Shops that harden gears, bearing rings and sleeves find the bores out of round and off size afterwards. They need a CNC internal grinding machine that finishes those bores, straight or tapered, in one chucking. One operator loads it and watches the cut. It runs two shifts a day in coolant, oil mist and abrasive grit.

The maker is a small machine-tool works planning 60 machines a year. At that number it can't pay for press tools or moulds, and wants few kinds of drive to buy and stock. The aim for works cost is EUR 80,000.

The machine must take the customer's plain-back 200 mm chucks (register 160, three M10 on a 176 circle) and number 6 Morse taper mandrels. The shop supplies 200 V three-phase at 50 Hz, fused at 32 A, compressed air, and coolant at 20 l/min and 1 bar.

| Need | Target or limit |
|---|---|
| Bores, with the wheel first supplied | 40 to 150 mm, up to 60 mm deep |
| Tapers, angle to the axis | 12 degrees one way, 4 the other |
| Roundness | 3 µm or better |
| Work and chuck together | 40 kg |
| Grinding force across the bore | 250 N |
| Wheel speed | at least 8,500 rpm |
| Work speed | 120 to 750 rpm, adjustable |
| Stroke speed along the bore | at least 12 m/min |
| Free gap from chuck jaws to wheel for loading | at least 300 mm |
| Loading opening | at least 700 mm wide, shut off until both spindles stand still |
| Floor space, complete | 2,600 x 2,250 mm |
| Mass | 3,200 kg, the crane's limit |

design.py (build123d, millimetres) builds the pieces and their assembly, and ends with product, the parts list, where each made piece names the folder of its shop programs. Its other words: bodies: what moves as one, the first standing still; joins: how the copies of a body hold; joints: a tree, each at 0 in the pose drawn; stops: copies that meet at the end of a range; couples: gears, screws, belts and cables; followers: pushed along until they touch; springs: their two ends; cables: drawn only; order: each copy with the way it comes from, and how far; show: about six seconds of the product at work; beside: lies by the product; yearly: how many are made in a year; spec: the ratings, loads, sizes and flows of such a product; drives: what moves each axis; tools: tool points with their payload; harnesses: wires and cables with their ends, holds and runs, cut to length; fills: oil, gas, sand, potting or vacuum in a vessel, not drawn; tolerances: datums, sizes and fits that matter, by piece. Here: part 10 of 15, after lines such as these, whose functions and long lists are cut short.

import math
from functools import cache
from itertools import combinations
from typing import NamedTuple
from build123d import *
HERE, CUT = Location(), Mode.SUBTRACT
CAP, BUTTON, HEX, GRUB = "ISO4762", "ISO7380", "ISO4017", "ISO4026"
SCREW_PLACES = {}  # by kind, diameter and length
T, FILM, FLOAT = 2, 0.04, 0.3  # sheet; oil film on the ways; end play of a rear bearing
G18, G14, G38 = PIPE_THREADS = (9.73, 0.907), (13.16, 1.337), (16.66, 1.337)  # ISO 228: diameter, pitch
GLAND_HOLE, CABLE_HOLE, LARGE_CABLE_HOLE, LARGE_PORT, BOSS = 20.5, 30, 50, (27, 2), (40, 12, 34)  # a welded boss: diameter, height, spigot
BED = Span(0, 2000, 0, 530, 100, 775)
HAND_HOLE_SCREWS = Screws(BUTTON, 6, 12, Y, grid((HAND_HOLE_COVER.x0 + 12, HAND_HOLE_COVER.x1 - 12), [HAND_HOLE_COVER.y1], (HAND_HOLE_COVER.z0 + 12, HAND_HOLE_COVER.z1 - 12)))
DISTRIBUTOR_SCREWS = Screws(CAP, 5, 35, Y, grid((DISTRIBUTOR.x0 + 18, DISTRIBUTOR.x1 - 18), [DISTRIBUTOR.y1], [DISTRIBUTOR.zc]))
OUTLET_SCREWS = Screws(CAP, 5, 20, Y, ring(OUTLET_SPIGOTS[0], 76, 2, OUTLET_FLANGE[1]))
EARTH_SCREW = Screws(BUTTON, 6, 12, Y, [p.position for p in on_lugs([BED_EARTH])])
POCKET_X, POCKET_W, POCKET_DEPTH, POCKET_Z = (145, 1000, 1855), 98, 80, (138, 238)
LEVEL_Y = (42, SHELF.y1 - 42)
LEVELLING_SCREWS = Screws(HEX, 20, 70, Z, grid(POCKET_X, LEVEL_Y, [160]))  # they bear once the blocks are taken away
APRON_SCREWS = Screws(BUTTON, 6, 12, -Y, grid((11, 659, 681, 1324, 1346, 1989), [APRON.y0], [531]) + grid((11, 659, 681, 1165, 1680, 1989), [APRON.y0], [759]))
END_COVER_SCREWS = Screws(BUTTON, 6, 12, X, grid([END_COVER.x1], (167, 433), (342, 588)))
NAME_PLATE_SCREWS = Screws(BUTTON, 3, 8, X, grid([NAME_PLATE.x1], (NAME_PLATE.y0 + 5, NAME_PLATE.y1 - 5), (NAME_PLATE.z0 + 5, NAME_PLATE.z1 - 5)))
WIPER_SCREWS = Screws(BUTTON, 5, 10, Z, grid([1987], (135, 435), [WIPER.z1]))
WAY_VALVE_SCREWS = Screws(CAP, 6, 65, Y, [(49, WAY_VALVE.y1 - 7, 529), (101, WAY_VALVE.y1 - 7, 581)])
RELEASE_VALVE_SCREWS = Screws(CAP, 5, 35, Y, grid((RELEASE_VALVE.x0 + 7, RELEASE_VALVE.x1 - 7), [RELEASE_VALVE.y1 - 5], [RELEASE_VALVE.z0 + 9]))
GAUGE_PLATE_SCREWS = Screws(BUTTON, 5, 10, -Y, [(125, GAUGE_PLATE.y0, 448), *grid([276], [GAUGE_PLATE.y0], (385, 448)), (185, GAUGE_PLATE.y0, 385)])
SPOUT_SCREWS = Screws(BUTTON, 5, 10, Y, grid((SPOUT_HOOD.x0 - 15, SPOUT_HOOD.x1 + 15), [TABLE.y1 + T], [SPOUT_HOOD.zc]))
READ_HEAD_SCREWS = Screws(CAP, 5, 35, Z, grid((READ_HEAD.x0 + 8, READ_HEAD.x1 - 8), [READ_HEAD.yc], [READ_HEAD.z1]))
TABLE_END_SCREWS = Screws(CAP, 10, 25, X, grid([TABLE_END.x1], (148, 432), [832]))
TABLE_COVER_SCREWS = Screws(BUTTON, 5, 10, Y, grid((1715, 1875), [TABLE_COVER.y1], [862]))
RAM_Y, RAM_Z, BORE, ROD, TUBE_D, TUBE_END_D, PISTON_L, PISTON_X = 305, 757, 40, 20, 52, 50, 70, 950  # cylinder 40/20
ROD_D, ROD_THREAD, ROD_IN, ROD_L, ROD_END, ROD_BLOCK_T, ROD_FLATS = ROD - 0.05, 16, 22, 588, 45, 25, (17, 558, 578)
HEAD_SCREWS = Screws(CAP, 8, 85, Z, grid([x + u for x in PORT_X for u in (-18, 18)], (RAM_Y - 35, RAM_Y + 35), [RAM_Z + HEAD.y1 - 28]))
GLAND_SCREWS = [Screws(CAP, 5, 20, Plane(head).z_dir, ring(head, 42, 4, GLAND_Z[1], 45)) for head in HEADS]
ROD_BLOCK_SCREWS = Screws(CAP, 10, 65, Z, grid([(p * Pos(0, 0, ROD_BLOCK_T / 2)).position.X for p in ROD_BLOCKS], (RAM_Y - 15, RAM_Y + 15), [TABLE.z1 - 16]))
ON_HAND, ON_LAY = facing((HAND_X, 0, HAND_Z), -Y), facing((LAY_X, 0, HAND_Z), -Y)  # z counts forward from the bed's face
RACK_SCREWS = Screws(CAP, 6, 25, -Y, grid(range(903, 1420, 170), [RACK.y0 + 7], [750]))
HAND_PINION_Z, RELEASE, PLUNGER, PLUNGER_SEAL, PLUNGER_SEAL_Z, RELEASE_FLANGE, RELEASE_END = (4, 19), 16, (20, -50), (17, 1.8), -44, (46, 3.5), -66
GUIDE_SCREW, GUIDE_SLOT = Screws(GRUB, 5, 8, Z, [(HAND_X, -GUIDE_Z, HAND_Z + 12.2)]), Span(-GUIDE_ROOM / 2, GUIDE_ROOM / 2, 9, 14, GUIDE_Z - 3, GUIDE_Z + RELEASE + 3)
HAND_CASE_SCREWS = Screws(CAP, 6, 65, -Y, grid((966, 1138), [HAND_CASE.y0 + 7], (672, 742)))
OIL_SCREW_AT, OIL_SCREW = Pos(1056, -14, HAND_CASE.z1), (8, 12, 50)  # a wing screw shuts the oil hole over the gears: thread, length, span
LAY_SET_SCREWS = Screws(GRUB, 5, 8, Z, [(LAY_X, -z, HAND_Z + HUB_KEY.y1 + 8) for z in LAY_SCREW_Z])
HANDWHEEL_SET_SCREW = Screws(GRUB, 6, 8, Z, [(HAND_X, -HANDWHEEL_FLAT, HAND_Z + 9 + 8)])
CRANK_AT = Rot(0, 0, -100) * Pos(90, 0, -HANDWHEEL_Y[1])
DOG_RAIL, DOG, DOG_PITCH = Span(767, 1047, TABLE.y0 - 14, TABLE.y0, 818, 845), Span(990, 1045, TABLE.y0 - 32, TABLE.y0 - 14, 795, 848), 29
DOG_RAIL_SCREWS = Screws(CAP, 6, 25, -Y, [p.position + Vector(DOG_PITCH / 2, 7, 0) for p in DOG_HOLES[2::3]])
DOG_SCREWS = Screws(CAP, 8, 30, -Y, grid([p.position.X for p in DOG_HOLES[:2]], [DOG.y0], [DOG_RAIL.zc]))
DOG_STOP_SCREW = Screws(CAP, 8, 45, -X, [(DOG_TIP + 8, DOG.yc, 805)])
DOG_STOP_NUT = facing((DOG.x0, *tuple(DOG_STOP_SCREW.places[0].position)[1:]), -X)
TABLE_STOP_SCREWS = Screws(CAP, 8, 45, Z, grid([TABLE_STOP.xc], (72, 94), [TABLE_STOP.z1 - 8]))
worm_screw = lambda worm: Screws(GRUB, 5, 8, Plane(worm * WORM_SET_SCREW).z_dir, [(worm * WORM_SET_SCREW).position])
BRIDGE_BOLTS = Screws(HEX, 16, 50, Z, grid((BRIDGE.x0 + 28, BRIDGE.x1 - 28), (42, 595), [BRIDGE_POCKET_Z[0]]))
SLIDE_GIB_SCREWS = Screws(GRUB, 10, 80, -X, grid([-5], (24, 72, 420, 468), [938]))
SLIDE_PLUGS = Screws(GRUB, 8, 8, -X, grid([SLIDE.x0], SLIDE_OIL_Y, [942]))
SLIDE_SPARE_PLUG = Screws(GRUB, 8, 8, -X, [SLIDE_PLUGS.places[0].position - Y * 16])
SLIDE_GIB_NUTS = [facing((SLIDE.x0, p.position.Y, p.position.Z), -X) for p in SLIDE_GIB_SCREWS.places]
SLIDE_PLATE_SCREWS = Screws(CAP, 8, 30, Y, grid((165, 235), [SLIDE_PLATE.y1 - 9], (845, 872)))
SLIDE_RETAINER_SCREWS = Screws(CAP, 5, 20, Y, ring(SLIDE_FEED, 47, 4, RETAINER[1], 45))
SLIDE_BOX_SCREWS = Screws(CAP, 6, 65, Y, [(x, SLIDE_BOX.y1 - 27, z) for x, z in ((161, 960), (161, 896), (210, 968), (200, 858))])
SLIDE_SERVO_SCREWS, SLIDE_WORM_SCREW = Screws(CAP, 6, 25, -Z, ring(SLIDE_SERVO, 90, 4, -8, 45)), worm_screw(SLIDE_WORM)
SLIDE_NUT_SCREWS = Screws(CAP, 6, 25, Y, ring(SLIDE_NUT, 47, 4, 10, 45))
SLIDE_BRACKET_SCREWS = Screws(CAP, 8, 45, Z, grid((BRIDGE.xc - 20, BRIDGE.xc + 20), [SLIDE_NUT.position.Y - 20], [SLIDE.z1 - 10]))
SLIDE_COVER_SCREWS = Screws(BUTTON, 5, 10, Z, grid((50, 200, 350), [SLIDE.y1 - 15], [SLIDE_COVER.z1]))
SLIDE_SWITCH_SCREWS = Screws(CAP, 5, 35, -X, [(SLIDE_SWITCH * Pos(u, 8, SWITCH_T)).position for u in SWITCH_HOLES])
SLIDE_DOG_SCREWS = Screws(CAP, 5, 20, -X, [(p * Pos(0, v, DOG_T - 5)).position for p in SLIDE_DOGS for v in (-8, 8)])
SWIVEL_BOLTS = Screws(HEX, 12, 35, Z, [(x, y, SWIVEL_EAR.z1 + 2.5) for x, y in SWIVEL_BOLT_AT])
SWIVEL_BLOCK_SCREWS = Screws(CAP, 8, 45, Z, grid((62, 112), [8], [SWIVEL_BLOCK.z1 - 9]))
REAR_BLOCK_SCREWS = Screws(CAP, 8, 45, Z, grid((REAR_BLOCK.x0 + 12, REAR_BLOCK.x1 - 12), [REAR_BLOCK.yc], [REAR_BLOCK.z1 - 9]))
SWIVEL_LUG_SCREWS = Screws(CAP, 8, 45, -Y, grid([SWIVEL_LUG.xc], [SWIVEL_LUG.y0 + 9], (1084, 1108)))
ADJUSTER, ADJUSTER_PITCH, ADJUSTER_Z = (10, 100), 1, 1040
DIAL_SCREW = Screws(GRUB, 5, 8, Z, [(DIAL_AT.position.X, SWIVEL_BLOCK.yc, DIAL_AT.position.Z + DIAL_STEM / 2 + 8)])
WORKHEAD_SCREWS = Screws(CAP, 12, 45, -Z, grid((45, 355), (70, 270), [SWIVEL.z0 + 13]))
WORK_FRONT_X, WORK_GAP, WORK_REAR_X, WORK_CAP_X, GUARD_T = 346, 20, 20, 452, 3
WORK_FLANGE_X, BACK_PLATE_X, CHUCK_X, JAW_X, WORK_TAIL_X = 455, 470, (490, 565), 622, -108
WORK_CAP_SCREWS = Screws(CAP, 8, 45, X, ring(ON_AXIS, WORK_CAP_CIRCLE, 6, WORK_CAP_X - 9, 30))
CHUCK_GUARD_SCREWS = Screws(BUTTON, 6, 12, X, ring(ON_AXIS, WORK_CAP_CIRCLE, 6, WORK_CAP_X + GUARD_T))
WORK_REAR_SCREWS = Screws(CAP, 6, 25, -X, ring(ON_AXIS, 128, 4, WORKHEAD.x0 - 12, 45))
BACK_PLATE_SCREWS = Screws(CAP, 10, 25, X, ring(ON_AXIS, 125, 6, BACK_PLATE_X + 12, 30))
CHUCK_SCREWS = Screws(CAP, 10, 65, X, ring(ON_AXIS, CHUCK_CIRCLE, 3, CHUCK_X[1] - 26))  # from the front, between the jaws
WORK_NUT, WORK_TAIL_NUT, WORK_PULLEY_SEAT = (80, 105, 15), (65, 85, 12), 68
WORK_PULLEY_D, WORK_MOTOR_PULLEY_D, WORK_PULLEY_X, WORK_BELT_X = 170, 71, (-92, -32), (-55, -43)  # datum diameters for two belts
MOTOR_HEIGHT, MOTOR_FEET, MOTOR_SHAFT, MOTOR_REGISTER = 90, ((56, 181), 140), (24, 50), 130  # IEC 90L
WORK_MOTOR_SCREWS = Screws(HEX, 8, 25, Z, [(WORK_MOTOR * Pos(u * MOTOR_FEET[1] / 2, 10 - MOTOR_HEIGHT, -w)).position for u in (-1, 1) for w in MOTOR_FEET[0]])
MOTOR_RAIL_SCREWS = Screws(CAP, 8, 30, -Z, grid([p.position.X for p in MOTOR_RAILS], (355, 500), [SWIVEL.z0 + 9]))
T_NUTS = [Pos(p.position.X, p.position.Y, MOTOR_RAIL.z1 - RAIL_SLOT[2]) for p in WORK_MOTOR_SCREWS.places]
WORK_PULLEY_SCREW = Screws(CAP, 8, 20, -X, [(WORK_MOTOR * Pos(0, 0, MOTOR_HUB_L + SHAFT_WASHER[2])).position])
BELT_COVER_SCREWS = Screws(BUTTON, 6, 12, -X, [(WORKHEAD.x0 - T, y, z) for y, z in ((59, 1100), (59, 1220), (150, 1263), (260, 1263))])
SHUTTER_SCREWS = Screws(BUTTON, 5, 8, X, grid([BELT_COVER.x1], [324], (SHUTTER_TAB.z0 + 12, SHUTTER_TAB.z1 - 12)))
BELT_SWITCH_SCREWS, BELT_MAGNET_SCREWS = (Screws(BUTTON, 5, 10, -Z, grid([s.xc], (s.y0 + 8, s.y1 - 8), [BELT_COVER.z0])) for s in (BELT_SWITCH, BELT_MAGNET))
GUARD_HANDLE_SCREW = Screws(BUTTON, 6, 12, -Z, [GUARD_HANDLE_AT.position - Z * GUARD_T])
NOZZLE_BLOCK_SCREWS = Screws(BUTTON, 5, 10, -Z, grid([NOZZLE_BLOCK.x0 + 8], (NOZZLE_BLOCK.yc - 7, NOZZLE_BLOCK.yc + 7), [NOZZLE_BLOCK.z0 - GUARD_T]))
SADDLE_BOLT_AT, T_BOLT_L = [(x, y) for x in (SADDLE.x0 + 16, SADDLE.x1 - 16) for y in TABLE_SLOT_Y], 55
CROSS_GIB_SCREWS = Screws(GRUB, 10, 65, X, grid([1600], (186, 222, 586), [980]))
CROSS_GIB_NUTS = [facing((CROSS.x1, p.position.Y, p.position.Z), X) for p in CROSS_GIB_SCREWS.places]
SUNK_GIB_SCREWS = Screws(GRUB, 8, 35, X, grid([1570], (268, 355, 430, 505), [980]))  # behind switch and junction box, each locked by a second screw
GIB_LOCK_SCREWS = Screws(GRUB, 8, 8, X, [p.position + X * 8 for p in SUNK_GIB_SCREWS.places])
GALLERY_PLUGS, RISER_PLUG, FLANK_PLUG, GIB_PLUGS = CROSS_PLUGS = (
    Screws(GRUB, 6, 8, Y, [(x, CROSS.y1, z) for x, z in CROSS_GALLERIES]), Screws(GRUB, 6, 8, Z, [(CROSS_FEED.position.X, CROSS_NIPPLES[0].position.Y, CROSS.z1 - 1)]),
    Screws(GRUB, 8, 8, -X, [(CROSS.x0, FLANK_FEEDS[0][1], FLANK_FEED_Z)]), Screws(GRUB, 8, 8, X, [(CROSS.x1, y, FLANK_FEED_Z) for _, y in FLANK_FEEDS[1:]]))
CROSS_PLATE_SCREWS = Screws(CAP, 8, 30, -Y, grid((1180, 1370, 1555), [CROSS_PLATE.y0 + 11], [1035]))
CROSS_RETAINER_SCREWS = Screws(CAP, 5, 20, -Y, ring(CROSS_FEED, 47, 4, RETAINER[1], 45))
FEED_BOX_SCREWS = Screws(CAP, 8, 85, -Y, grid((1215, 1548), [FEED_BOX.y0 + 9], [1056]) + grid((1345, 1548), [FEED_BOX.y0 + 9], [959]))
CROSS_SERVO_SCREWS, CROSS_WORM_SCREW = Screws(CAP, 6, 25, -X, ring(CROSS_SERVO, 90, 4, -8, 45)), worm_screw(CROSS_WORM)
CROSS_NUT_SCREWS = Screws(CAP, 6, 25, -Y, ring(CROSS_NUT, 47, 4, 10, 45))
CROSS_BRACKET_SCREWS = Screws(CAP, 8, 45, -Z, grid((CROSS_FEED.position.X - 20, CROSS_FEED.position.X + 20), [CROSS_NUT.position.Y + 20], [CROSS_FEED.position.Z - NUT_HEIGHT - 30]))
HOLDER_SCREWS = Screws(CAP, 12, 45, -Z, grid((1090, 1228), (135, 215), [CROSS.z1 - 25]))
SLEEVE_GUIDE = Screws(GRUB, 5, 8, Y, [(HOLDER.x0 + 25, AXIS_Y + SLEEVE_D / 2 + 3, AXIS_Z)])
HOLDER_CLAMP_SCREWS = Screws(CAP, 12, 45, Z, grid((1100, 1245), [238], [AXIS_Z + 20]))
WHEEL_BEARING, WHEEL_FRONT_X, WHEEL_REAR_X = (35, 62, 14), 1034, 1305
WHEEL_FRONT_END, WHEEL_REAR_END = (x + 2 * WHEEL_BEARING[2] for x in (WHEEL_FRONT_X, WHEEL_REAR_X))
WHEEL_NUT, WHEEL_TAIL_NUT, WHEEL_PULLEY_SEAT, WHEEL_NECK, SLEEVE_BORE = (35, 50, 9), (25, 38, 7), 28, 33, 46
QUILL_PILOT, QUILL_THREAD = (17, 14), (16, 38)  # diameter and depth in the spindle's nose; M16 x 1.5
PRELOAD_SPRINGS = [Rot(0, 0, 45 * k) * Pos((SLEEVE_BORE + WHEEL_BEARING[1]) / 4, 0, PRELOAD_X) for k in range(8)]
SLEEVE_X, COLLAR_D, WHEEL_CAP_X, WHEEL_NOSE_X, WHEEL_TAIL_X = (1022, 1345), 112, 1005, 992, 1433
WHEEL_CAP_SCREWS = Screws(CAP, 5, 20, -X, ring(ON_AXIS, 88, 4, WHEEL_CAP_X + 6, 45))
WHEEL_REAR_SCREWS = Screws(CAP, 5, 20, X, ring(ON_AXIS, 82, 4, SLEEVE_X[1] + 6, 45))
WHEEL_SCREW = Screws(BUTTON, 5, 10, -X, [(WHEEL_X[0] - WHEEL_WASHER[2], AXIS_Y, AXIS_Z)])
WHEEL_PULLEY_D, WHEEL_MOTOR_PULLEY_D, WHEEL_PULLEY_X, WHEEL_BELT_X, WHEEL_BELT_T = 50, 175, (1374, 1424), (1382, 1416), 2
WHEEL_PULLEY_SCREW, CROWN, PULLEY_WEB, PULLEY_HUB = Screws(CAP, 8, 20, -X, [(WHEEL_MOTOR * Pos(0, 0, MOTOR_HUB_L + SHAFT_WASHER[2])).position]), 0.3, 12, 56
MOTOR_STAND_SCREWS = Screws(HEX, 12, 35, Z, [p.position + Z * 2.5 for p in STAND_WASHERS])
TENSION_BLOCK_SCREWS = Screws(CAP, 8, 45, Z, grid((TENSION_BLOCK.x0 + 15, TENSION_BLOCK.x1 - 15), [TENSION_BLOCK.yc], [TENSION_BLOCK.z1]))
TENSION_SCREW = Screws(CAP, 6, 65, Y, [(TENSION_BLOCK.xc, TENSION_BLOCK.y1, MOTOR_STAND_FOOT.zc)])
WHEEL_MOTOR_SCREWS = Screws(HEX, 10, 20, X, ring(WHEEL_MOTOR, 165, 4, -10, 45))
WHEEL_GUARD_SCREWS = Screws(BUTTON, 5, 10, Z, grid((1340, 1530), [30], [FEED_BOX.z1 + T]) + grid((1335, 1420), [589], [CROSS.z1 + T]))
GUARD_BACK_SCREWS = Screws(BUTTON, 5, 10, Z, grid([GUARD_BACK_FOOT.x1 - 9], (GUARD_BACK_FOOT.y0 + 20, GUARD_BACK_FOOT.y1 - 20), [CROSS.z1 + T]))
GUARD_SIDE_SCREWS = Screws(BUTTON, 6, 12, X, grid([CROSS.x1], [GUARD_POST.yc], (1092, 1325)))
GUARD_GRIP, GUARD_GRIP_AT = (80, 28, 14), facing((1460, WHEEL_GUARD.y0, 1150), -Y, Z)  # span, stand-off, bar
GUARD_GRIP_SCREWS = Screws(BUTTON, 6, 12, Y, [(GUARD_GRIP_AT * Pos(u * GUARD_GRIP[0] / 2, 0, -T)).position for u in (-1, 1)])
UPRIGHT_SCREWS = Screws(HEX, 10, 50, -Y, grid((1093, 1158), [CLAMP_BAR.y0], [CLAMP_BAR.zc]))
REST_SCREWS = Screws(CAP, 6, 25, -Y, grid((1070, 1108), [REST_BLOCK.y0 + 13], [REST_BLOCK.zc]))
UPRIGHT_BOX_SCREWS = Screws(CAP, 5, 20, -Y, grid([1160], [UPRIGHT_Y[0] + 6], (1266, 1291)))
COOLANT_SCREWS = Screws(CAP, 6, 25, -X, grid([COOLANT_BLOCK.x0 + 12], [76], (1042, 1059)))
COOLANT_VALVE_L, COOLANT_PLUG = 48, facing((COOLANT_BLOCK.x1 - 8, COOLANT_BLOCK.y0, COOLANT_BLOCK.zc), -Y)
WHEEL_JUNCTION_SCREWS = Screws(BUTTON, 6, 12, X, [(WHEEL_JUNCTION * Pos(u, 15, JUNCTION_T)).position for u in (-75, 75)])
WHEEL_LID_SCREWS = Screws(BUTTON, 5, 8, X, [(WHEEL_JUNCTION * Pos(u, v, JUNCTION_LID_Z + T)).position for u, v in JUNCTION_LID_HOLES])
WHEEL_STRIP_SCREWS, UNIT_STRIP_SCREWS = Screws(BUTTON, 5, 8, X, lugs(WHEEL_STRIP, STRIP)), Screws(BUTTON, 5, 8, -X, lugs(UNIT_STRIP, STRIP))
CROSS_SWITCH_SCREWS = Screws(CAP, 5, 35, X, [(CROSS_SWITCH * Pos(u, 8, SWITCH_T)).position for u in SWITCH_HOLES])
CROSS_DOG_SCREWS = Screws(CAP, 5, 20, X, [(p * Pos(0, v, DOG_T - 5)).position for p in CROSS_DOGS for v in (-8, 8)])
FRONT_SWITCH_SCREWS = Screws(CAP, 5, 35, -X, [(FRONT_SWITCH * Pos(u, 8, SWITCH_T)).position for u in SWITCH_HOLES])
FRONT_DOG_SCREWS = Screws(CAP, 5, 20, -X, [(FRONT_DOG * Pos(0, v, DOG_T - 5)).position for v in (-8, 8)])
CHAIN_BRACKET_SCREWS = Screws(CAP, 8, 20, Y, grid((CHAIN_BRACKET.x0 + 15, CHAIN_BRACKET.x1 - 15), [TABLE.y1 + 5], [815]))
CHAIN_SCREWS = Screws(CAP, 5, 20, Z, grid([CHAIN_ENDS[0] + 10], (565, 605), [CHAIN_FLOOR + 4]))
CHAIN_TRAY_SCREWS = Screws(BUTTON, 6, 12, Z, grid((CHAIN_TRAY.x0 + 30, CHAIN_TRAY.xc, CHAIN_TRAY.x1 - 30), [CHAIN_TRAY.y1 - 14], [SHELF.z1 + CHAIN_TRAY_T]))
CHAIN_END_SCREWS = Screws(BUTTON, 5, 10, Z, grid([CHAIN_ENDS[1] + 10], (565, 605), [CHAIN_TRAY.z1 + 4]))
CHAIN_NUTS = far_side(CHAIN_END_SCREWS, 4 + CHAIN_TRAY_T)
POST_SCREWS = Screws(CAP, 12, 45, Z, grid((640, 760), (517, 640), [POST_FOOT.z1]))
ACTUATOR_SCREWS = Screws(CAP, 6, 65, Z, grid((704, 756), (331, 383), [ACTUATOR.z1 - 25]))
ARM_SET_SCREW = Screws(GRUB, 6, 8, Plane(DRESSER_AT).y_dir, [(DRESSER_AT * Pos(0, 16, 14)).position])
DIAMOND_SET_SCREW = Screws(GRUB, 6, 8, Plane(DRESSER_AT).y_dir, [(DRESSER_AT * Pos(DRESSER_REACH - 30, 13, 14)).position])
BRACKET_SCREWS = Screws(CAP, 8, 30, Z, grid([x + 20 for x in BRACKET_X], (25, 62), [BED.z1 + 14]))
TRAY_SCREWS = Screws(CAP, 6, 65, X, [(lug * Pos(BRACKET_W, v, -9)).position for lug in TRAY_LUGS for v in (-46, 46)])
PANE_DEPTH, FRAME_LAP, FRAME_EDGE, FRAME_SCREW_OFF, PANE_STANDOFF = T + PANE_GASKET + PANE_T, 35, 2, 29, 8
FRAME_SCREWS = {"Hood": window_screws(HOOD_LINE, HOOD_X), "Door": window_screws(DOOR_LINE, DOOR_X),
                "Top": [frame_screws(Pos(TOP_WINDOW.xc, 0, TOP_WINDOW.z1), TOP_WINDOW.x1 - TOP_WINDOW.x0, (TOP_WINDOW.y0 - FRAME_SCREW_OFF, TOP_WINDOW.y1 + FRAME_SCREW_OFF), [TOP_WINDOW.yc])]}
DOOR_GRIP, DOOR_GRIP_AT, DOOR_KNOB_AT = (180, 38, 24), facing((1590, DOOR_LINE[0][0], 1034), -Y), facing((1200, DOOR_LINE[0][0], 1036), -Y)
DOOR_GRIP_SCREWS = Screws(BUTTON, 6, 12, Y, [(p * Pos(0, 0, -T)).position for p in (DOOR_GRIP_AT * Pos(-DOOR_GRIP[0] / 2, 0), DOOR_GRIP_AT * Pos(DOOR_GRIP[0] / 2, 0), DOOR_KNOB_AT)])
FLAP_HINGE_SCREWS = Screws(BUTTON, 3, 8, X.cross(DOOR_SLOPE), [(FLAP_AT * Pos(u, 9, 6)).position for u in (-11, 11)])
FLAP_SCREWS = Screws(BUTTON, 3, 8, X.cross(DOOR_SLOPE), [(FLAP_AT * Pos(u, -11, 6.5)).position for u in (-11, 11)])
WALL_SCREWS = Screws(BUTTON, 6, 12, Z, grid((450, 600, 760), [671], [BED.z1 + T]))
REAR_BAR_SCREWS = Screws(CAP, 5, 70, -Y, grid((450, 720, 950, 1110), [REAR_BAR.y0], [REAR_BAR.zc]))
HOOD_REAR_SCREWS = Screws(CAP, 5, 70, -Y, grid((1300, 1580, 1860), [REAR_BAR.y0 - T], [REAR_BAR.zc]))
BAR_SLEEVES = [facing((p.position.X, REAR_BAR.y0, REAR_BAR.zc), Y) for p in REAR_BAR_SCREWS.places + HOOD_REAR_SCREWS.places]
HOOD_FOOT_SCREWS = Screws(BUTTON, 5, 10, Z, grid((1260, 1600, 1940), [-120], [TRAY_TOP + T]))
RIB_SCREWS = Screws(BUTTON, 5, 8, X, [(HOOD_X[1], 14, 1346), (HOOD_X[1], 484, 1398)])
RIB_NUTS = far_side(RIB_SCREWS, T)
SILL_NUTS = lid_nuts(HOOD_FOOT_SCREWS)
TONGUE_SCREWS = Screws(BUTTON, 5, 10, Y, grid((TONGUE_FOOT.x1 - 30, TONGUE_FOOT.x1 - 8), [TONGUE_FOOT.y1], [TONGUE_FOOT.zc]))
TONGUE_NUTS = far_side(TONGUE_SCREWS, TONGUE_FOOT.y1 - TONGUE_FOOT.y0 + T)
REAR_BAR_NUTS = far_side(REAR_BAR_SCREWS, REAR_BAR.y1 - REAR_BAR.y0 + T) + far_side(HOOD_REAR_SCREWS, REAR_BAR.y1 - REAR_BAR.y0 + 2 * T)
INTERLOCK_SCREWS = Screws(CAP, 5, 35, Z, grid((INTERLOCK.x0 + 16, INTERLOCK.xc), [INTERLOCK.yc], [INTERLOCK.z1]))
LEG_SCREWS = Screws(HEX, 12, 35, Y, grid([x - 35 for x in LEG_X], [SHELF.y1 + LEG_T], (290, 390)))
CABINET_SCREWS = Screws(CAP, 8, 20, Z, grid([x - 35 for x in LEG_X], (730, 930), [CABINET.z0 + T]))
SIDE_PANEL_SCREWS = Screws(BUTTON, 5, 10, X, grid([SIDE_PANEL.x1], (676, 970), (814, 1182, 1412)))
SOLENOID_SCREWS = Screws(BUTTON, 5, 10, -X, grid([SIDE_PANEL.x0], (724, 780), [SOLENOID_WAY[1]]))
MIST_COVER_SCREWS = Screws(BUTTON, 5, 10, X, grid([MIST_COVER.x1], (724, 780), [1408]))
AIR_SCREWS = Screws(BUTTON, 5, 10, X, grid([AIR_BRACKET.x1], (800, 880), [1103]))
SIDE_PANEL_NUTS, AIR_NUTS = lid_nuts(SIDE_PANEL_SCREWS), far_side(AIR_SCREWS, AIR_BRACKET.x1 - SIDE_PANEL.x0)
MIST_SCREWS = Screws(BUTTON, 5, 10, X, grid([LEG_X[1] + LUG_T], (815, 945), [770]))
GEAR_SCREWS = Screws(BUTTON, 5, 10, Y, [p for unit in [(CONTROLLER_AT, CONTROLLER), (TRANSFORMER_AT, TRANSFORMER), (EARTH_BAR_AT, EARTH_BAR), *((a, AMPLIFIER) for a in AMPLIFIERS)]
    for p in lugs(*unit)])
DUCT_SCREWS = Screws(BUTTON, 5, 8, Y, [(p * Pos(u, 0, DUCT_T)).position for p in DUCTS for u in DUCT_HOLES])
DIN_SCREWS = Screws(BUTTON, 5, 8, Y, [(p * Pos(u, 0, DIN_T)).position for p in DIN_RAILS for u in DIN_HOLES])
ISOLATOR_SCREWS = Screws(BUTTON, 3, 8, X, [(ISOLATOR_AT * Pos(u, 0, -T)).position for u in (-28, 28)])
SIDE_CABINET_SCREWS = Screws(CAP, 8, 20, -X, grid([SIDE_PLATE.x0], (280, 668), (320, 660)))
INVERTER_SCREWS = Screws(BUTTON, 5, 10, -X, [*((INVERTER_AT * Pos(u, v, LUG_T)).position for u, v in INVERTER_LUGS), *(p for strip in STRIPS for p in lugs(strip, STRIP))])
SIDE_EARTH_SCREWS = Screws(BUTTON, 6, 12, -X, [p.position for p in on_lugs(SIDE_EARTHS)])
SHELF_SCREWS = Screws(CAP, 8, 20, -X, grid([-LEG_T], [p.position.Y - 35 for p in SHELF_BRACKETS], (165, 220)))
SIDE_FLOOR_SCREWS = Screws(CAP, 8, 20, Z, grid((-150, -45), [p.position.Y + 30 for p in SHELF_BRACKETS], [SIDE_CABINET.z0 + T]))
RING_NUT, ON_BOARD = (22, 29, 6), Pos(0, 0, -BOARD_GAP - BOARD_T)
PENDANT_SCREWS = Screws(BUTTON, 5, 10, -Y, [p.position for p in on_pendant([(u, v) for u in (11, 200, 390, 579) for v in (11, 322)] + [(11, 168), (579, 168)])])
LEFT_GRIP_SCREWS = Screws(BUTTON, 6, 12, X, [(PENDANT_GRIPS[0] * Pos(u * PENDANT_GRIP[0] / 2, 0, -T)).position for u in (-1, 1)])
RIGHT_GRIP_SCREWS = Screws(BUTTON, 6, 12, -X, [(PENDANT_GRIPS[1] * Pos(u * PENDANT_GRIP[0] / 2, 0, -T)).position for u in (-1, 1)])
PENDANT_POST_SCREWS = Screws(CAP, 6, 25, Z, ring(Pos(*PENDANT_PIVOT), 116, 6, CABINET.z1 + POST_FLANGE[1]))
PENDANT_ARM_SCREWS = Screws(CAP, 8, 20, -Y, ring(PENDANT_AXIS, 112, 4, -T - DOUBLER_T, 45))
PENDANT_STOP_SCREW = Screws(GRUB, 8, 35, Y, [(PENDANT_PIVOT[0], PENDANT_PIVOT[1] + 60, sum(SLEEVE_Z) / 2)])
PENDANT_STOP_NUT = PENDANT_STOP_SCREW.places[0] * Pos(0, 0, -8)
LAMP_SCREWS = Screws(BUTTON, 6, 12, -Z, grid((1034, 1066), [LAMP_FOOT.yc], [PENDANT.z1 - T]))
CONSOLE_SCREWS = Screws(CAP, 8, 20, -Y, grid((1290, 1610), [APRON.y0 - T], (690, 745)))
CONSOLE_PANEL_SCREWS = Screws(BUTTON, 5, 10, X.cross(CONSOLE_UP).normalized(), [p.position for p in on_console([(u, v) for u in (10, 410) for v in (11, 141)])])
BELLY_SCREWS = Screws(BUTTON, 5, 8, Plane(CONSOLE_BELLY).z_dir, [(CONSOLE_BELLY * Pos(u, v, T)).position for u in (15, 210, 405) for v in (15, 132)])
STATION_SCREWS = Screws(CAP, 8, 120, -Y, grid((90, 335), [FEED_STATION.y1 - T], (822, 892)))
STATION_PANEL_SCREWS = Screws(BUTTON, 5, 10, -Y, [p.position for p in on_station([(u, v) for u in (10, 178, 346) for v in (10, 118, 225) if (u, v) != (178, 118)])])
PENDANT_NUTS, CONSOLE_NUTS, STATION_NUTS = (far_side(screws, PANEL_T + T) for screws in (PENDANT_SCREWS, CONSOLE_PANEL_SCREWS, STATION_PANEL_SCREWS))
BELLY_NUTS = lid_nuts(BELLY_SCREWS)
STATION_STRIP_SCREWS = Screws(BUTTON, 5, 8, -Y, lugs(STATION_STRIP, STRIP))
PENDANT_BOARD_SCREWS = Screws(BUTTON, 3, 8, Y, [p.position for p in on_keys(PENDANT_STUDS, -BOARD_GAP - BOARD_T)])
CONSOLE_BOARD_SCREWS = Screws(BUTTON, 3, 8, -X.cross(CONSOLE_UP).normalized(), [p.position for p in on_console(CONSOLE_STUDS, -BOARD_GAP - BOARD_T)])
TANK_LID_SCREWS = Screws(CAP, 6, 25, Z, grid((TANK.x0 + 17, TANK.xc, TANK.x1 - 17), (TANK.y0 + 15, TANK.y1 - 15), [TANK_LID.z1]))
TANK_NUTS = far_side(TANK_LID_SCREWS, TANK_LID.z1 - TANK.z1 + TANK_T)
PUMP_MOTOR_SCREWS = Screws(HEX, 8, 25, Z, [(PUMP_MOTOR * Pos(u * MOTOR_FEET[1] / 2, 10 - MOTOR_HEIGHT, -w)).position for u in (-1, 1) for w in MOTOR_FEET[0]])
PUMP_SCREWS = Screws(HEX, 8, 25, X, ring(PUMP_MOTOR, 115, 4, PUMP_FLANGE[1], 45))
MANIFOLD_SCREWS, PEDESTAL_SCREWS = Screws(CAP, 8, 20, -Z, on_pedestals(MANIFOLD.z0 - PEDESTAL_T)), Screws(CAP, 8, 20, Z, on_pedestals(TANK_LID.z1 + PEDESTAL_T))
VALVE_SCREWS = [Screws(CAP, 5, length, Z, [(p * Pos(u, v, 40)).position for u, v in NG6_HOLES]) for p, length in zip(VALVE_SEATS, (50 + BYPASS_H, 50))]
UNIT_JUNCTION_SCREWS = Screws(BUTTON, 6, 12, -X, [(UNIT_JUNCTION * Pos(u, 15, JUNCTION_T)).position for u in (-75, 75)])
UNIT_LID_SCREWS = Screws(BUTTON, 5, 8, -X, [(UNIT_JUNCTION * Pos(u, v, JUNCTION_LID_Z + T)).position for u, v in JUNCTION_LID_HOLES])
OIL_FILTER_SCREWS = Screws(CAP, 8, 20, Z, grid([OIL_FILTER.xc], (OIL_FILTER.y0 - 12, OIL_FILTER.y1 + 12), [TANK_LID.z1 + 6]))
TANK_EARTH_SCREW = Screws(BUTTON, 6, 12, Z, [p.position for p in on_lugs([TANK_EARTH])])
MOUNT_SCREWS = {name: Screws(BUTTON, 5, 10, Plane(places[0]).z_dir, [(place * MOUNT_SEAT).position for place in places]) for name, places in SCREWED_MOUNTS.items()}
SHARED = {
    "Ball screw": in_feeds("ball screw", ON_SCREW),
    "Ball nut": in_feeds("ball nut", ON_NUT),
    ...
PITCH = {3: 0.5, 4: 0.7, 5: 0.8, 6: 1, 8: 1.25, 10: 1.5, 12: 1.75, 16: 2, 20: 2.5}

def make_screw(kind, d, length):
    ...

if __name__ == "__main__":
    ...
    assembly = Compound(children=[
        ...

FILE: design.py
        # ---- screws
        *[place * make_screw(HEX, 8, 25) for place in SCREW_PLACES[HEX, 8, 25]],  # Bolt M8x25, thread lock
        *[place * make_screw(HEX, 10, 20) for place in SCREW_PLACES[HEX, 10, 20]],  # Bolt M10x20, thread lock
        *[place * make_screw(HEX, 10, 50) for place in SCREW_PLACES[HEX, 10, 50]],  # Bolt M10x50
        *[place * make_screw(HEX, 12, 35) for place in SCREW_PLACES[HEX, 12, 35]],  # Bolt M12x35
        *[place * make_screw(HEX, 16, 50) for place in SCREW_PLACES[HEX, 16, 50]],  # Bolt M16x50
        *[place * make_screw(HEX, 20, 70) for place in SCREW_PLACES[HEX, 20, 70]],  # Bolt M20x70
        *[place * make_screw(GRUB, 5, 8) for place in SCREW_PLACES[GRUB, 5, 8]],  # Set screw M5x8, thread lock
        *[place * make_screw(GRUB, 6, 8) for place in SCREW_PLACES[GRUB, 6, 8]],  # Set screw M6x8, thread lock
        *[place * make_screw(GRUB, 8, 8) for place in SCREW_PLACES[GRUB, 8, 8]],  # Set screw M8x8
        *[place * make_screw(GRUB, 8, 35) for place in SCREW_PLACES[GRUB, 8, 35]],  # Set screw M8x35
        *[place * make_screw(GRUB, 10, 65) for place in SCREW_PLACES[GRUB, 10, 65]],  # Set screw M10x65
        *[place * make_screw(GRUB, 10, 80) for place in SCREW_PLACES[GRUB, 10, 80]],  # Set screw M10x80
        *[place * make_screw(CAP, 5, 20) for place in SCREW_PLACES[CAP, 5, 20]],  # Cap screw M5x20
        *[place * make_screw(CAP, 5, 35) for place in SCREW_PLACES[CAP, 5, 35]],  # Cap screw M5x35
        *[place * make_screw(CAP, 5, 50) for place in SCREW_PLACES[CAP, 5, 50]],  # Cap screw M5x50
        *[place * make_screw(CAP, 5, 70) for place in SCREW_PLACES[CAP, 5, 70]],  # Cap screw M5x70
        *[place * make_screw(CAP, 5, 90) for place in SCREW_PLACES[CAP, 5, 90]],  # Cap screw M5x90
        *[place * make_screw(CAP, 6, 25) for place in SCREW_PLACES[CAP, 6, 25]],  # Cap screw M6x25
        *[place * make_screw(CAP, 6, 65) for place in SCREW_PLACES[CAP, 6, 65]],  # Cap screw M6x65
        *[place * make_screw(CAP, 8, 20) for place in SCREW_PLACES[CAP, 8, 20]],  # Cap screw M8x20, thread lock
        *[place * make_screw(CAP, 8, 30) for place in SCREW_PLACES[CAP, 8, 30]],  # Cap screw M8x30
        *[place * make_screw(CAP, 8, 45) for place in SCREW_PLACES[CAP, 8, 45]],  # Cap screw M8x45
        *[place * make_screw(CAP, 8, 85) for place in SCREW_PLACES[CAP, 8, 85]],  # Cap screw M8x85
        *[place * make_screw(CAP, 8, 120) for place in SCREW_PLACES[CAP, 8, 120]],  # Cap screw M8x120
        *[place * make_screw(CAP, 10, 25) for place in SCREW_PLACES[CAP, 10, 25]],  # Cap screw M10x25, thread lock
        *[place * make_screw(CAP, 10, 65) for place in SCREW_PLACES[CAP, 10, 65]],  # Cap screw M10x65, thread lock
        *[place * make_screw(CAP, 12, 45) for place in SCREW_PLACES[CAP, 12, 45]],  # Cap screw M12x45
        *[place * make_screw(BUTTON, 3, 8) for place in SCREW_PLACES[BUTTON, 3, 8]],  # Button screw M3x8
        *[place * make_screw(BUTTON, 5, 8) for place in SCREW_PLACES[BUTTON, 5, 8]],  # Button screw M5x8
        *[place * make_screw(BUTTON, 5, 10) for place in SCREW_PLACES[BUTTON, 5, 10]],  # Button screw M5x10
        *[place * make_screw(BUTTON, 6, 12) for place in SCREW_PLACES[BUTTON, 6, 12]],  # Button screw M6x12
    ])

# ================================================================ product
IRON, IRON_300, S235, C45, SHEET = "cast iron", "cast iron GJL-300", "mild steel S235", "steel C45", "steel DC01"
ALLOY, CASE_STEEL, ALU, ALU_SHEET = "alloy steel 42CrMo4", "case-hardening steel 20MnCr5", "aluminium 6061-T6", "aluminium 5052-H32"
GREY, IVORY, PANEL_GREY, GUARD_GREY, BLACK_PAINT = "#b2b2a6 paint", "#d9d5c5 paint", "#6c6d68 paint", "#555c62 paint", "#18181a paint"
STEEL, BLACKENED, ZINC, BLACK, RUBBER, TINTED = "steel", "blackened steel", "zinc steel", "black plastic", "black rubber", "#3e3f40 plastic"
BRONZE, SPRING_STEEL, FELT_GREY = "bronze CuSn12", "spring steel", "#8c8a80 plastic"
BALL_SCREW, WORM_SET, SERVO = "ball screw 20 x 5 with flange nut", "worm reducer set 5:1, centres 35", "AC servo motor 80, 200 V 400 W 3000 rpm, with absolute encoder, one M17 socket for both"
LAMP, AIR_SET = "machine lamp 24 V 20 W on a friction knuckle", "air set G1/4: filter, regulator, gauge, pressure switch and lubricator"
PUMP = "variable vane pump 20 l/min, pressure-compensated at 20 bar, for a B14 flange 140"
LIMIT_SWITCH, DIAL_GAUGE, DRAG_CHAIN = "limit switch with roller plunger, two circuits, 24 V, IP67", "dial gauge 56, travel 80, 0.01 mm", "drag chain 80 x 40, radius 165, 1230 long, with end brackets and strain relief combs"
xyz = lambda v: [round(c, 4) for c in Vector(v.position if isinstance(v, Location) else v)]


def thread(d, a, b, pitch=None, male=False, at=HERE):
    return {"male": male, "d": d, "pitch": pitch or PITCH[d], "from": xyz(at * Pos(0, 0, a)), "to": xyz(at * Pos(0, 0, b))}


def pipe(size, a, b, male=False, at=HERE):
    return thread(size[0], a, b, size[1], male, at)


def tapped(screws, at=HERE, start=0, end=None):
    """The threads that a piece, standing at the given place, has for a set of screws."""
    return [thread(screws.d, -start, -(end or screws.length + 2), at=at.inverse() * place) for place in screws.places]


def made(folder, material, finish, count=1, **more):
    return count, {"folder": folder, "material": material, "finish": finish, **more}


def bought(name, finish, grams=None, count=1, **more):
    return count, {"bought": name, "finish": finish, **({"grams": grams} if grams else {}), **more}


DEVICE_THREAD, RING_THREAD = [thread(RING_NUT[0], -14, 0, 1, True)], [thread(RING_NUT[0], 0, RING_NUT[2], 1)]
grip_threads = lambda grip: [thread(6, 0, 13, at=Pos(side * grip[0] / 2, 0)) for side in (-1, 1)]
WHEEL_SPINDLE_THREADS = [thread(QUILL_THREAD[0], WHEEL_NOSE_X + QUILL_PILOT[1], WHEEL_NOSE_X + 35, 1.5), thread(WHEEL_TAIL_NUT[0], WHEEL_PULLEY_X[1] + 2, WHEEL_TAIL_X, 1.5, True),
                         *(thread(WHEEL_NUT[0], x, x + WHEEL_NUT[2], 1.5, True) for x in (WHEEL_FRONT_X - WHEEL_NUT[2] - 2, WHEEL_REAR_END + 2))]

MOTOR_SHAFT_THREAD, LARGE_PLUG_THREAD = [thread(8, MOTOR_SHAFT[1] - 19, MOTOR_SHAFT[1])], [thread(LARGE_PORT[0], -10, 0, LARGE_PORT[1], True)]
PIECES = {
    # bed
    "Bed": made("bed", IRON_300, GREY, threads=[thread(LEVELLING_SCREWS.d, BED.z0, POCKET_Z[0], at=Pos(x, y)) for x in POCKET_X for y in LEVEL_Y]),
    "Floor block": made("floor_block", "oak", "#3a322c paint", count=4),
    "Levelling nut": bought("ISO4035 M20", BLACKENED, count=6),
    "Left apron": made("left_apron", SHEET, IVORY),
    "Middle apron": made("middle_apron", SHEET, IVORY),
    "Right apron": made("right_apron", SHEET, IVORY),
    "End cover": made("end_cover", SHEET, GREY),
    "Hand hole cover": made("hand_hole_cover", SHEET, GREY),
    "Name plate": made("name_plate", ALU_SHEET, "aluminium"),
    "Way end cover": made("way_end_cover", SHEET, GREY),
    "Gauge plate": made("gauge_plate", ALU_SHEET, BLACK_PAINT),
    "Way oil gauge": bought("pressure gauge 54, 0 to 4 bar, panel mount", "chrome", 160, threads=DEVICE_THREAD),
    "Way oil throttle": bought("needle valve, panel mount", "#7a1f24 plastic", 180, threads=DEVICE_THREAD),
    "Way oil valve": bought("pressure reducing valve with pressure switch, 1 to 20 bar", GREY, 1400),
    "Release valve": bought("solenoid valve 3/2 G1/8, open at rest, 24 V 8 W", BLACK_PAINT, 380),
    "Way oil distributor": bought("oil distributor, four outlets with metering units", "brass", 420),
    # table, cylinder and hand drive
    "Cylinder tube": made("cylinder_tube", "structural steel S355", STEEL),
    "Left cylinder head": made("left_cylinder_head", C45, BLACKENED),
    "Right cylinder head": made("right_cylinder_head", C45, BLACKENED),
    "Rod seal": bought("ORING 20x2.5", RUBBER, count=2, material="rubber NBR"),
    "Tube seal": bought("ORING 46x2.5", RUBBER, count=2, material="rubber NBR"),
    "Rod gland": made("rod_gland", BRONZE, "bronze", count=2),
    "Gland seal": bought("ORING 26x2.5", RUBBER, count=2, material="rubber NBR"),
    "Table stop": made("table_stop", C45, BLACKENED),
    "Hand case": made("hand_case", IRON, GUARD_GREY),
    "Oil hole screw": bought("wing screw DIN 316 M8 x 12", BLACKENED, 22, threads=[thread(OIL_SCREW[0], -OIL_SCREW[1], 0, male=True)]),
    "Hand drive bush": bought("sintered bronze bush 20 x 26 x 22", "bronze", 35, count=3),
    "Table": made("table", IRON_300, GREY),
    "Table end": made("table_end", S235, GREY),
    "Table cover": made("table_cover", SHEET, GREY),
    "Spout hood": made("spout_hood", SHEET, GREY),
    "Vee wiper": made("vee_wiper", "felt", FELT_GREY),
    "Table scale": bought("stainless scale tape 570 for an absolute inductive linear encoder", "stainless steel", 35),
    "Table read head": bought("absolute inductive linear encoder read head, IP67, 24 V, 0.005 mm", "aluminium", 60),
    "Piston": made("piston", IRON, "cast iron", threads=[thread(ROD_THREAD, side * (PISTON_L / 2 - ROD_IN - 3), side * PISTON_L / 2) for side in (-1, 1)]),
    "Piston seal": bought("ORING 34x3.5", RUBBER, count=2, material="rubber NBR"),
    "Piston rod": made("piston_rod", C45, "chrome", count=2, threads=[thread(ROD_THREAD, -ROD_IN, -4, male=True), thread(ROD_THREAD, ROD_L + 20, ROD_L + ROD_END, male=True)]),
    "Rod block": made("rod_block", C45, STEEL, count=2),
    "Rod nut": bought("ISO4032 M16", BLACKENED, count=2),
    "Rack": made("rack", C45, STEEL),
    "Dog rail": made("dog_rail", C45, BLACKENED),
    "Table dog": made("table_dog", C45, BLACKENED, threads=tapped(DOG_STOP_SCREW, start=DOG.x0 - DOG_STOP_SCREW.places[0].position.X)),
    "Lay shaft": made("lay_shaft", C45, STEEL),
    "Rack pinion": made("rack_pinion", C45, STEEL),
    "Lay gear": made("lay_gear", C45, STEEL),
    "Hand shaft": made("hand_shaft", C45, STEEL),
    "Release cylinder": made("release_cylinder", BRONZE, "bronze", threads=[pipe(G18, RELEASE_END, RELEASE_END + 9)]),
    "Release plunger": made("release_plunger", IRON, "cast iron"),
    "Plunger seal": bought("ORING 17x1.8", RUBBER, material="rubber NBR"),
    "Thrust washer": bought("ISO7089 M20", STEEL),
    "Return spring": made("return_spring", SPRING_STEEL, STEEL),
    "Handwheel": bought("disc handwheel 205, bore 20, with dial and cap", BLACK, 1100, threads=[*tapped(HANDWHEEL_SET_SCREW, ON_HAND, 5, -15), thread(8, -16, 0, at=CRANK_AT)]),
    "Handwheel dial": bought("disc handwheel 205, bore 20, with dial and cap", "aluminium", 160),
    "Crank handle": bought("revolving handle 23 x 72, M8", BLACK, 70, threads=[thread(8, -13, 0, male=True)]),
    # bridge and work slide
    "Bridge": made("bridge", IRON_300, IVORY),
    "Slide bearing plate": made("slide_bearing_plate", S235, IVORY),
    "Slide worm box": made("slide_worm_box", IRON, IVORY),
    "Work slide": made("work_slide", IRON_300, IVORY, threads=tapped(SLIDE_GIB_SCREWS, start=15, end=65)),
    "Slide gib": made("slide_gib", IRON, "cast iron"),
    "Slide cover": made("slide_cover", SHEET, IVORY),
    "Swivel pin": bought("ISO2338 20x40", STEEL),
    "Swivel block": made("swivel_block", S235, PANEL_GREY),
    "Rear block": made("rear_block", S235, PANEL_GREY),
    "Adjuster": bought("thrust screw M10 x 1 x 100, socket head, rounded tip", BLACKENED, 70, count=2, threads=[thread(ADJUSTER[0], 6.5, ADJUSTER[1], ADJUSTER_PITCH, True)]),
    "Swivel scale": made("swivel_scale", ALU_SHEET, "aluminium"),
    "Dial gauge": bought(DIAL_GAUGE, "chrome", 145),
    "Gauge plunger": bought(DIAL_GAUGE, STEEL, 5),
    # workhead
    "Swivel plate": made("swivel_plate", S235, IVORY),
    "Motor rail": made("motor_rail", S235, IVORY, count=2),
    "T-nut": bought("T-nut DIN 508 M8 for slot 10", BLACKENED, 12, count=4, threads=[thread(8, -6, 6)]),
    "Workhead": made("workhead", IRON_300, IVORY),
    "Swivel lug": made("swivel_lug", C45, BLACKENED),
    "Work front outer ring": bought("angular contact bearing 7016 P4, 80 x 125 x 22", STEEL, 520, count=2),
    "Work rear outer ring": bought("cylindrical roller bearing NU1014 P5, 70 x 110 x 20", STEEL, 380),
    "Work cap": made("work_cap", C45, PANEL_GREY),
    "Work rear cap": made("work_rear_cap", C45, STEEL),
    "Chuck guard back": made("chuck_guard_back", SHEET, GUARD_GREY),
    "Chuck guard shroud": made("chuck_guard_shroud", SHEET, GUARD_GREY),
    "Chuck guard wing": made("chuck_guard_wing", SHEET, GUARD_GREY),
    "Chuck guard handle": bought("cranked handle 86, M6", BLACK, 90, threads=[thread(6, 0, 13)]),
    "Nozzle block": made("nozzle_block", ALU, GUARD_GREY),
    "Work motor": bought("induction motor IEC 90L B3, 200 V 1.5 kW 4 poles, for inverter", GREY, 19500),
    "Work belt": bought("V-belt SPZ 925", RUBBER, 65, count=2, material="rubber CR"),
    "Belt cover": made("belt_cover", SHEET, IVORY),
    "Belt cover floor": made("belt_cover_floor", SHEET, IVORY),
    "Belt door switch": bought("coded safety switch 24 V, two contacts, M8 socket", "#55585a plastic", 60, threads=tapped(BELT_SWITCH_SCREWS, start=T)),
    "Interlock magnet": bought("coded magnet for a safety switch", "#55585a plastic", 25, threads=tapped(BELT_MAGNET_SCREWS, start=T)),
    "Belt cover flange": made("belt_cover_flange", SHEET, IVORY),
    "Belt cover shutter": made("belt_cover_shutter", SHEET, IVORY),
    "Belt door striker": made("belt_door_striker", SHEET, IVORY),
    "Belt door": made("belt_door", SHEET, IVORY),
    "Belt latch spindle": bought("quarter-turn latch", "chrome"),
    "Work spindle": made("work_spindle", CASE_STEEL, STEEL, threads=[thread(WORK_NUT[0], WORK_FRONT_X - 22, WORK_FRONT_X - 3, 2, True),
        thread(WORK_TAIL_NUT[0], WORK_TAIL_X, WORK_PULLEY_X[0] - 2, 2, True)]),
    "Work front inner ring": bought("angular contact bearing 7016 P4, 80 x 125 x 22", STEEL, 330, count=2),
    "Work rear inner ring": bought("cylindrical roller bearing NU1014 P5, 70 x 110 x 20", STEEL, 230),
    "Work front locknut": bought("locknut M80 x 2", BLACKENED, 400, threads=[thread(WORK_NUT[0], 0, WORK_NUT[2], 2)]),
    "Work tail locknut": bought("locknut M65 x 2", BLACKENED, 200, threads=[thread(WORK_TAIL_NUT[0], 0, WORK_TAIL_NUT[2], 2)]),
    "Work spacer": made("work_spacer", C45, STEEL),
    "Inner spacer": made("inner_spacer", C45, STEEL),
    "Outer spacer": made("outer_spacer", C45, STEEL),
    "Work key": bought("parallel key 12 x 8 x 44", STEEL, 32),
    "Work pulley": made("work_pulley", IRON, "cast iron"),
    "Back plate": made("back_plate", C45, STEEL),
    "Chuck": bought("three-jaw scroll chuck 200, plain back, front mounting, with soft jaws", STEEL, 18000),
    "Work motor shaft": bought("induction motor IEC 90L B3, 200 V 1.5 kW 4 poles, for inverter", STEEL, 420, threads=MOTOR_SHAFT_THREAD),
    "Work motor pulley": made("work_motor_pulley", C45, STEEL),
    # wheelhead
    "Saddle": made("saddle", IRON_300, GREY),
    "T-bolt": bought("T-bolt DIN 787 M12 x 55 for slot 14", BLACKENED, 75, count=4, threads=[thread(12, 20, T_BOLT_L, male=True)]),
    "Saddle nut": bought("ISO4032 M12", BLACKENED, count=4),
    "Chain bracket": made("chain_bracket", S235, GREY),
    "Drag chain": bought(DRAG_CHAIN, BLACK, 1500),
    "Chain upper run": bought(DRAG_CHAIN, BLACK, 300),
    "Chain lower run": bought(DRAG_CHAIN, BLACK, 380),
    "Chain tray": made("chain_tray", SHEET, GREY),
    "Cross slide": made("cross_slide", IRON_300, GREY, threads=tapped(CROSS_GIB_SCREWS, start=15, end=50)),
    "Cross gib": made("cross_gib", IRON, "cast iron"),
    "Cross bearing plate": made("cross_bearing_plate", S235, BLACKENED),
    "Feed box": made("feed_box", IRON, GREY),
    "Spindle holder": made("spindle_holder", IRON, IVORY),
    "Spindle sleeve": made("spindle_sleeve", ALLOY, IVORY),
    "Preload ring": made("preload_ring", C45, STEEL),
    "Preload spring": made("preload_spring", SPRING_STEEL, STEEL, count=len(PRELOAD_SPRINGS)),
    "Wheel outer ring": bought("angular contact bearing 7007 P4, 35 x 62 x 14", STEEL, 95, count=4),
    "Wheel cap": made("wheel_cap", C45, BLACKENED),
    "Wheel rear cap": made("wheel_rear_cap", C45, BLACKENED),
    "Motor stand": made("motor_stand", S235, GREY),
    "Front stand gusset": made("front_stand_gusset", S235, GREY),
    "Rear stand gusset": made("rear_stand_gusset", S235, GREY),
    "Tension block": made("tension_block", S235, GREY),
    "Wheel motor": bought("induction motor IEC 90L B5, 200 V 2.2 kW 2 poles", GREY, 20500),
    "Wheel belt": bought("endless flat belt 34 x 2 x 790", RUBBER, 60, material="rubber NBR"),
    "Wheel belt guard": made("wheel_belt_guard", SHEET, GREY),
    "Wheel belt guard back": made("wheel_belt_guard_back", SHEET, GREY),
    "Wheel belt guard post": made("wheel_belt_guard_post", S235, GREY),
    "Wheel belt guard baffle": made("wheel_belt_guard_baffle", SHEET, GREY),
    "Wheel belt guard side": made("wheel_belt_guard_side", SHEET, GREY),
    "Belt guard grip": bought("bow handle 80, M6", BLACK, 50, threads=grip_threads(GUARD_GRIP)),
    "Upright": made("upright", S235, BLACKENED),
    "Clamp bar": made("clamp_bar", C45, BLACKENED),
    "Rest block": made("rest_block", C45, BLACKENED),
    "Upright box": made("upright_box", ALU, IVORY),
    "Coolant block": made("coolant_block", S235, BLACKENED),
    "Coolant valve": bought("ball valve G1/4", "nickel", 110, threads=[pipe(G14, -10, 0, True), pipe(G14, COOLANT_VALVE_L - 11, COOLANT_VALVE_L)]),
    "Coolant nozzle": bought("jointed coolant nozzle G1/4", "#1f4a66 plastic", 15, count=2, threads=[pipe(G14, -9, 0, True)]),
    "Guard nozzle": bought("jointed coolant hose G1/4, 15 links, with tube nozzle", "#27384c plastic", 45, threads=[pipe(G14, -9, 0, True)]),
    "Wheel spindle": made("wheel_spindle", CASE_STEEL, STEEL, threads=WHEEL_SPINDLE_THREADS),
    "Wheel inner ring": bought("angular contact bearing 7007 P4, 35 x 62 x 14", STEEL, 55, count=4),
    "Wheel bearing locknut": bought("locknut M35 x 1.5", BLACKENED, 65, count=2, threads=[thread(WHEEL_NUT[0], 0, WHEEL_NUT[2], 1.5)]),
    "Wheel pulley": made("wheel_pulley", C45, STEEL),
    "Wheel tail locknut": bought("locknut M25 x 1.5", BLACKENED, 30, threads=[thread(WHEEL_TAIL_NUT[0], 0, WHEEL_TAIL_NUT[2], 1.5)]),
    "Quill": made("quill", ALLOY, STEEL, threads=[thread(QUILL_THREAD[0], WHEEL_NOSE_X + QUILL_PILOT[1] + 1, WHEEL_NOSE_X + 32, 1.5, True)]),
    "Grinding wheel": bought("vitrified grinding wheel 32 x 28 x 8", "#c9765c plastic", 48),
    "Wheel washer": bought("washer 5.3 x 14 x 2.5", STEEL, 3),
    "Wheel motor shaft": bought("induction motor IEC 90L B5, 200 V 2.2 kW 2 poles", STEEL, 420, threads=MOTOR_SHAFT_THREAD),
    "Wheel motor pulley": made("wheel_motor_pulley", ALU, "aluminium"),
    # dresser
    "Dresser post": made("dresser_post", IRON, GREY),
    "Dresser actuator": bought("hydraulic vane actuator, 90 degrees, 12 N m at 20 bar, with end stops and two sensors 24 V with M8 sockets", GREY, 2200),
    "Dresser shaft": bought("hydraulic vane actuator, 90 degrees, 12 N m at 20 bar, with end stops and two sensors 24 V with M8 sockets", STEEL, 200),
    "Dresser arm": made("dresser_arm", C45, BLACKENED),
    "Diamond": bought("single-point diamond dresser, shank 10", STEEL, 25),
    # tray, hood and door
    "Tray bracket": made("tray_bracket", IRON, GREY, count=2),
    "Tray": made("tray", SHEET, GREY),
    "Tray end": made("tray_end", SHEET, GREY, count=2),
    "Sill": made("sill", SHEET, GREY),
    "Door bar": made("door_bar", S235, BLACKENED),
    "Tray sump": made("tray_sump", SHEET, GREY),
    "Sump end": made("sump_end", SHEET, GREY, count=2),
    "Drain spigot": made("drain_spigot", S235, GREY, count=3),
    "Tray lug": made("tray_lug", S235, GREY, count=2),
    "Door buffer": bought("FOOT 12x3", RUBBER, count=2),
    "Splash wall": made("splash_wall", SHEET, GREY),
    "Rear bar": made("rear_bar", S235, PANEL_GREY),
    "Bar sleeve": made("bar_sleeve", S235, BLACKENED, count=len(BAR_SLEEVES)),
    "Bar plug": bought("ribbed end plug for tube 60 x 40 x 4", BLACK, 10, count=2, material="LDPE"),
    "Door interlock": bought("safety switch with guard lock, spring to lock, 24 V 6 W, 1000 N", "#55585a plastic", 220),
    "Interlock tongue": bought("tongue for a safety switch with guard lock", "stainless steel", 50),
    "Hood": made("hood", SHEET, GREY),
    "Hood rib": made("hood_rib", SHEET, GREY, count=2),
    "Hood pane": made("hood_pane", "PC", TINTED),
    "Hood pane gasket": made("hood_pane_gasket", "rubber NBR", RUBBER),
    "Door": made("door", SHEET, GREY),
    "Door rib": made("door_rib", SHEET, GREY, count=2),
    "Door pane": made("door_pane", "PC", TINTED),
    "Door pane gasket": made("door_pane_gasket", "rubber NBR", RUBBER),
    "Top pane": made("top_pane", "PC", TINTED),
    **{f"{name} pane frame": made(f"{name.lower()}_pane_frame", SHEET, GREY) for name in FRAME_SCREWS},
    "Pane standoff": bought("flanged steel weld stud 8 x 8 with inside thread M5", GREY, 2, material="mild steel", threads=[thread(5, -PANE_DEPTH, -T - 1)]),
    "Top pane gasket": made("top_pane_gasket", "rubber NBR", RUBBER),
    "Front roller": bought("flanged stud roller 26, M5 with thread lock", STEEL, 50, count=2, threads=[thread(5, -2 * T, 0, male=True)]),
    "Rear roller": bought("stud roller 26, M5 with thread lock", STEEL, 45, count=2, threads=[thread(5, -2 * T, 0, male=True)]),
    "Door grip": bought("bow handle 180, M6", BLACK, 130, threads=grip_threads(DOOR_GRIP)),
    "Door knob": bought("mushroom knob 32, M6", "#e4e2da plastic", 20, threads=[thread(6, 0, 13)]),
    "Flap hinge leaf": bought("butt hinge 36 x 32, stainless", "stainless steel", 20),
    "Flap hinge knuckle": bought("butt hinge 36 x 32, stainless", "stainless steel", 8),
    "Flap": made("flap", "acetal (POM)", "#4fb0d4 plastic"),
    # cabinets and air set
    "Cabinet leg": made("cabinet_leg", S235, GREY, count=2),
    "Cabinet": made("cabinet", SHEET, GREY),
    "Cabinet frame": made("cabinet_frame", SHEET, GREY),
    "Partition": made("partition", SHEET, GREY),
    "Post doubler": made("post_doubler", S235, GREY),
    "Filter fan": bought("filter fan 150, 24 V 5 W, 60 m3/h", "#b8b8b0 plastic", 480),
    "Outlet filter": bought("outlet filter 150", "#b8b8b0 plastic", 190),
    "Mains gland": bought("snap-in cable gland M32 for cables of 11 to 20, IP68", "#77797a plastic", 35, material="PA6"),
    "Cable entry": bought("split EMC cable entry frame, snap-in, IP54, with an insert for each cable that grips it and earths its screen", BLACK, 420, material="PA6"),
    "Cabinet side panel": made("cabinet_side_panel", SHEET, GREY),
    "Data plate": made("data_plate", ALU_SHEET, "aluminium"),
    "Mist cover": made("mist_cover", SHEET, GREY),
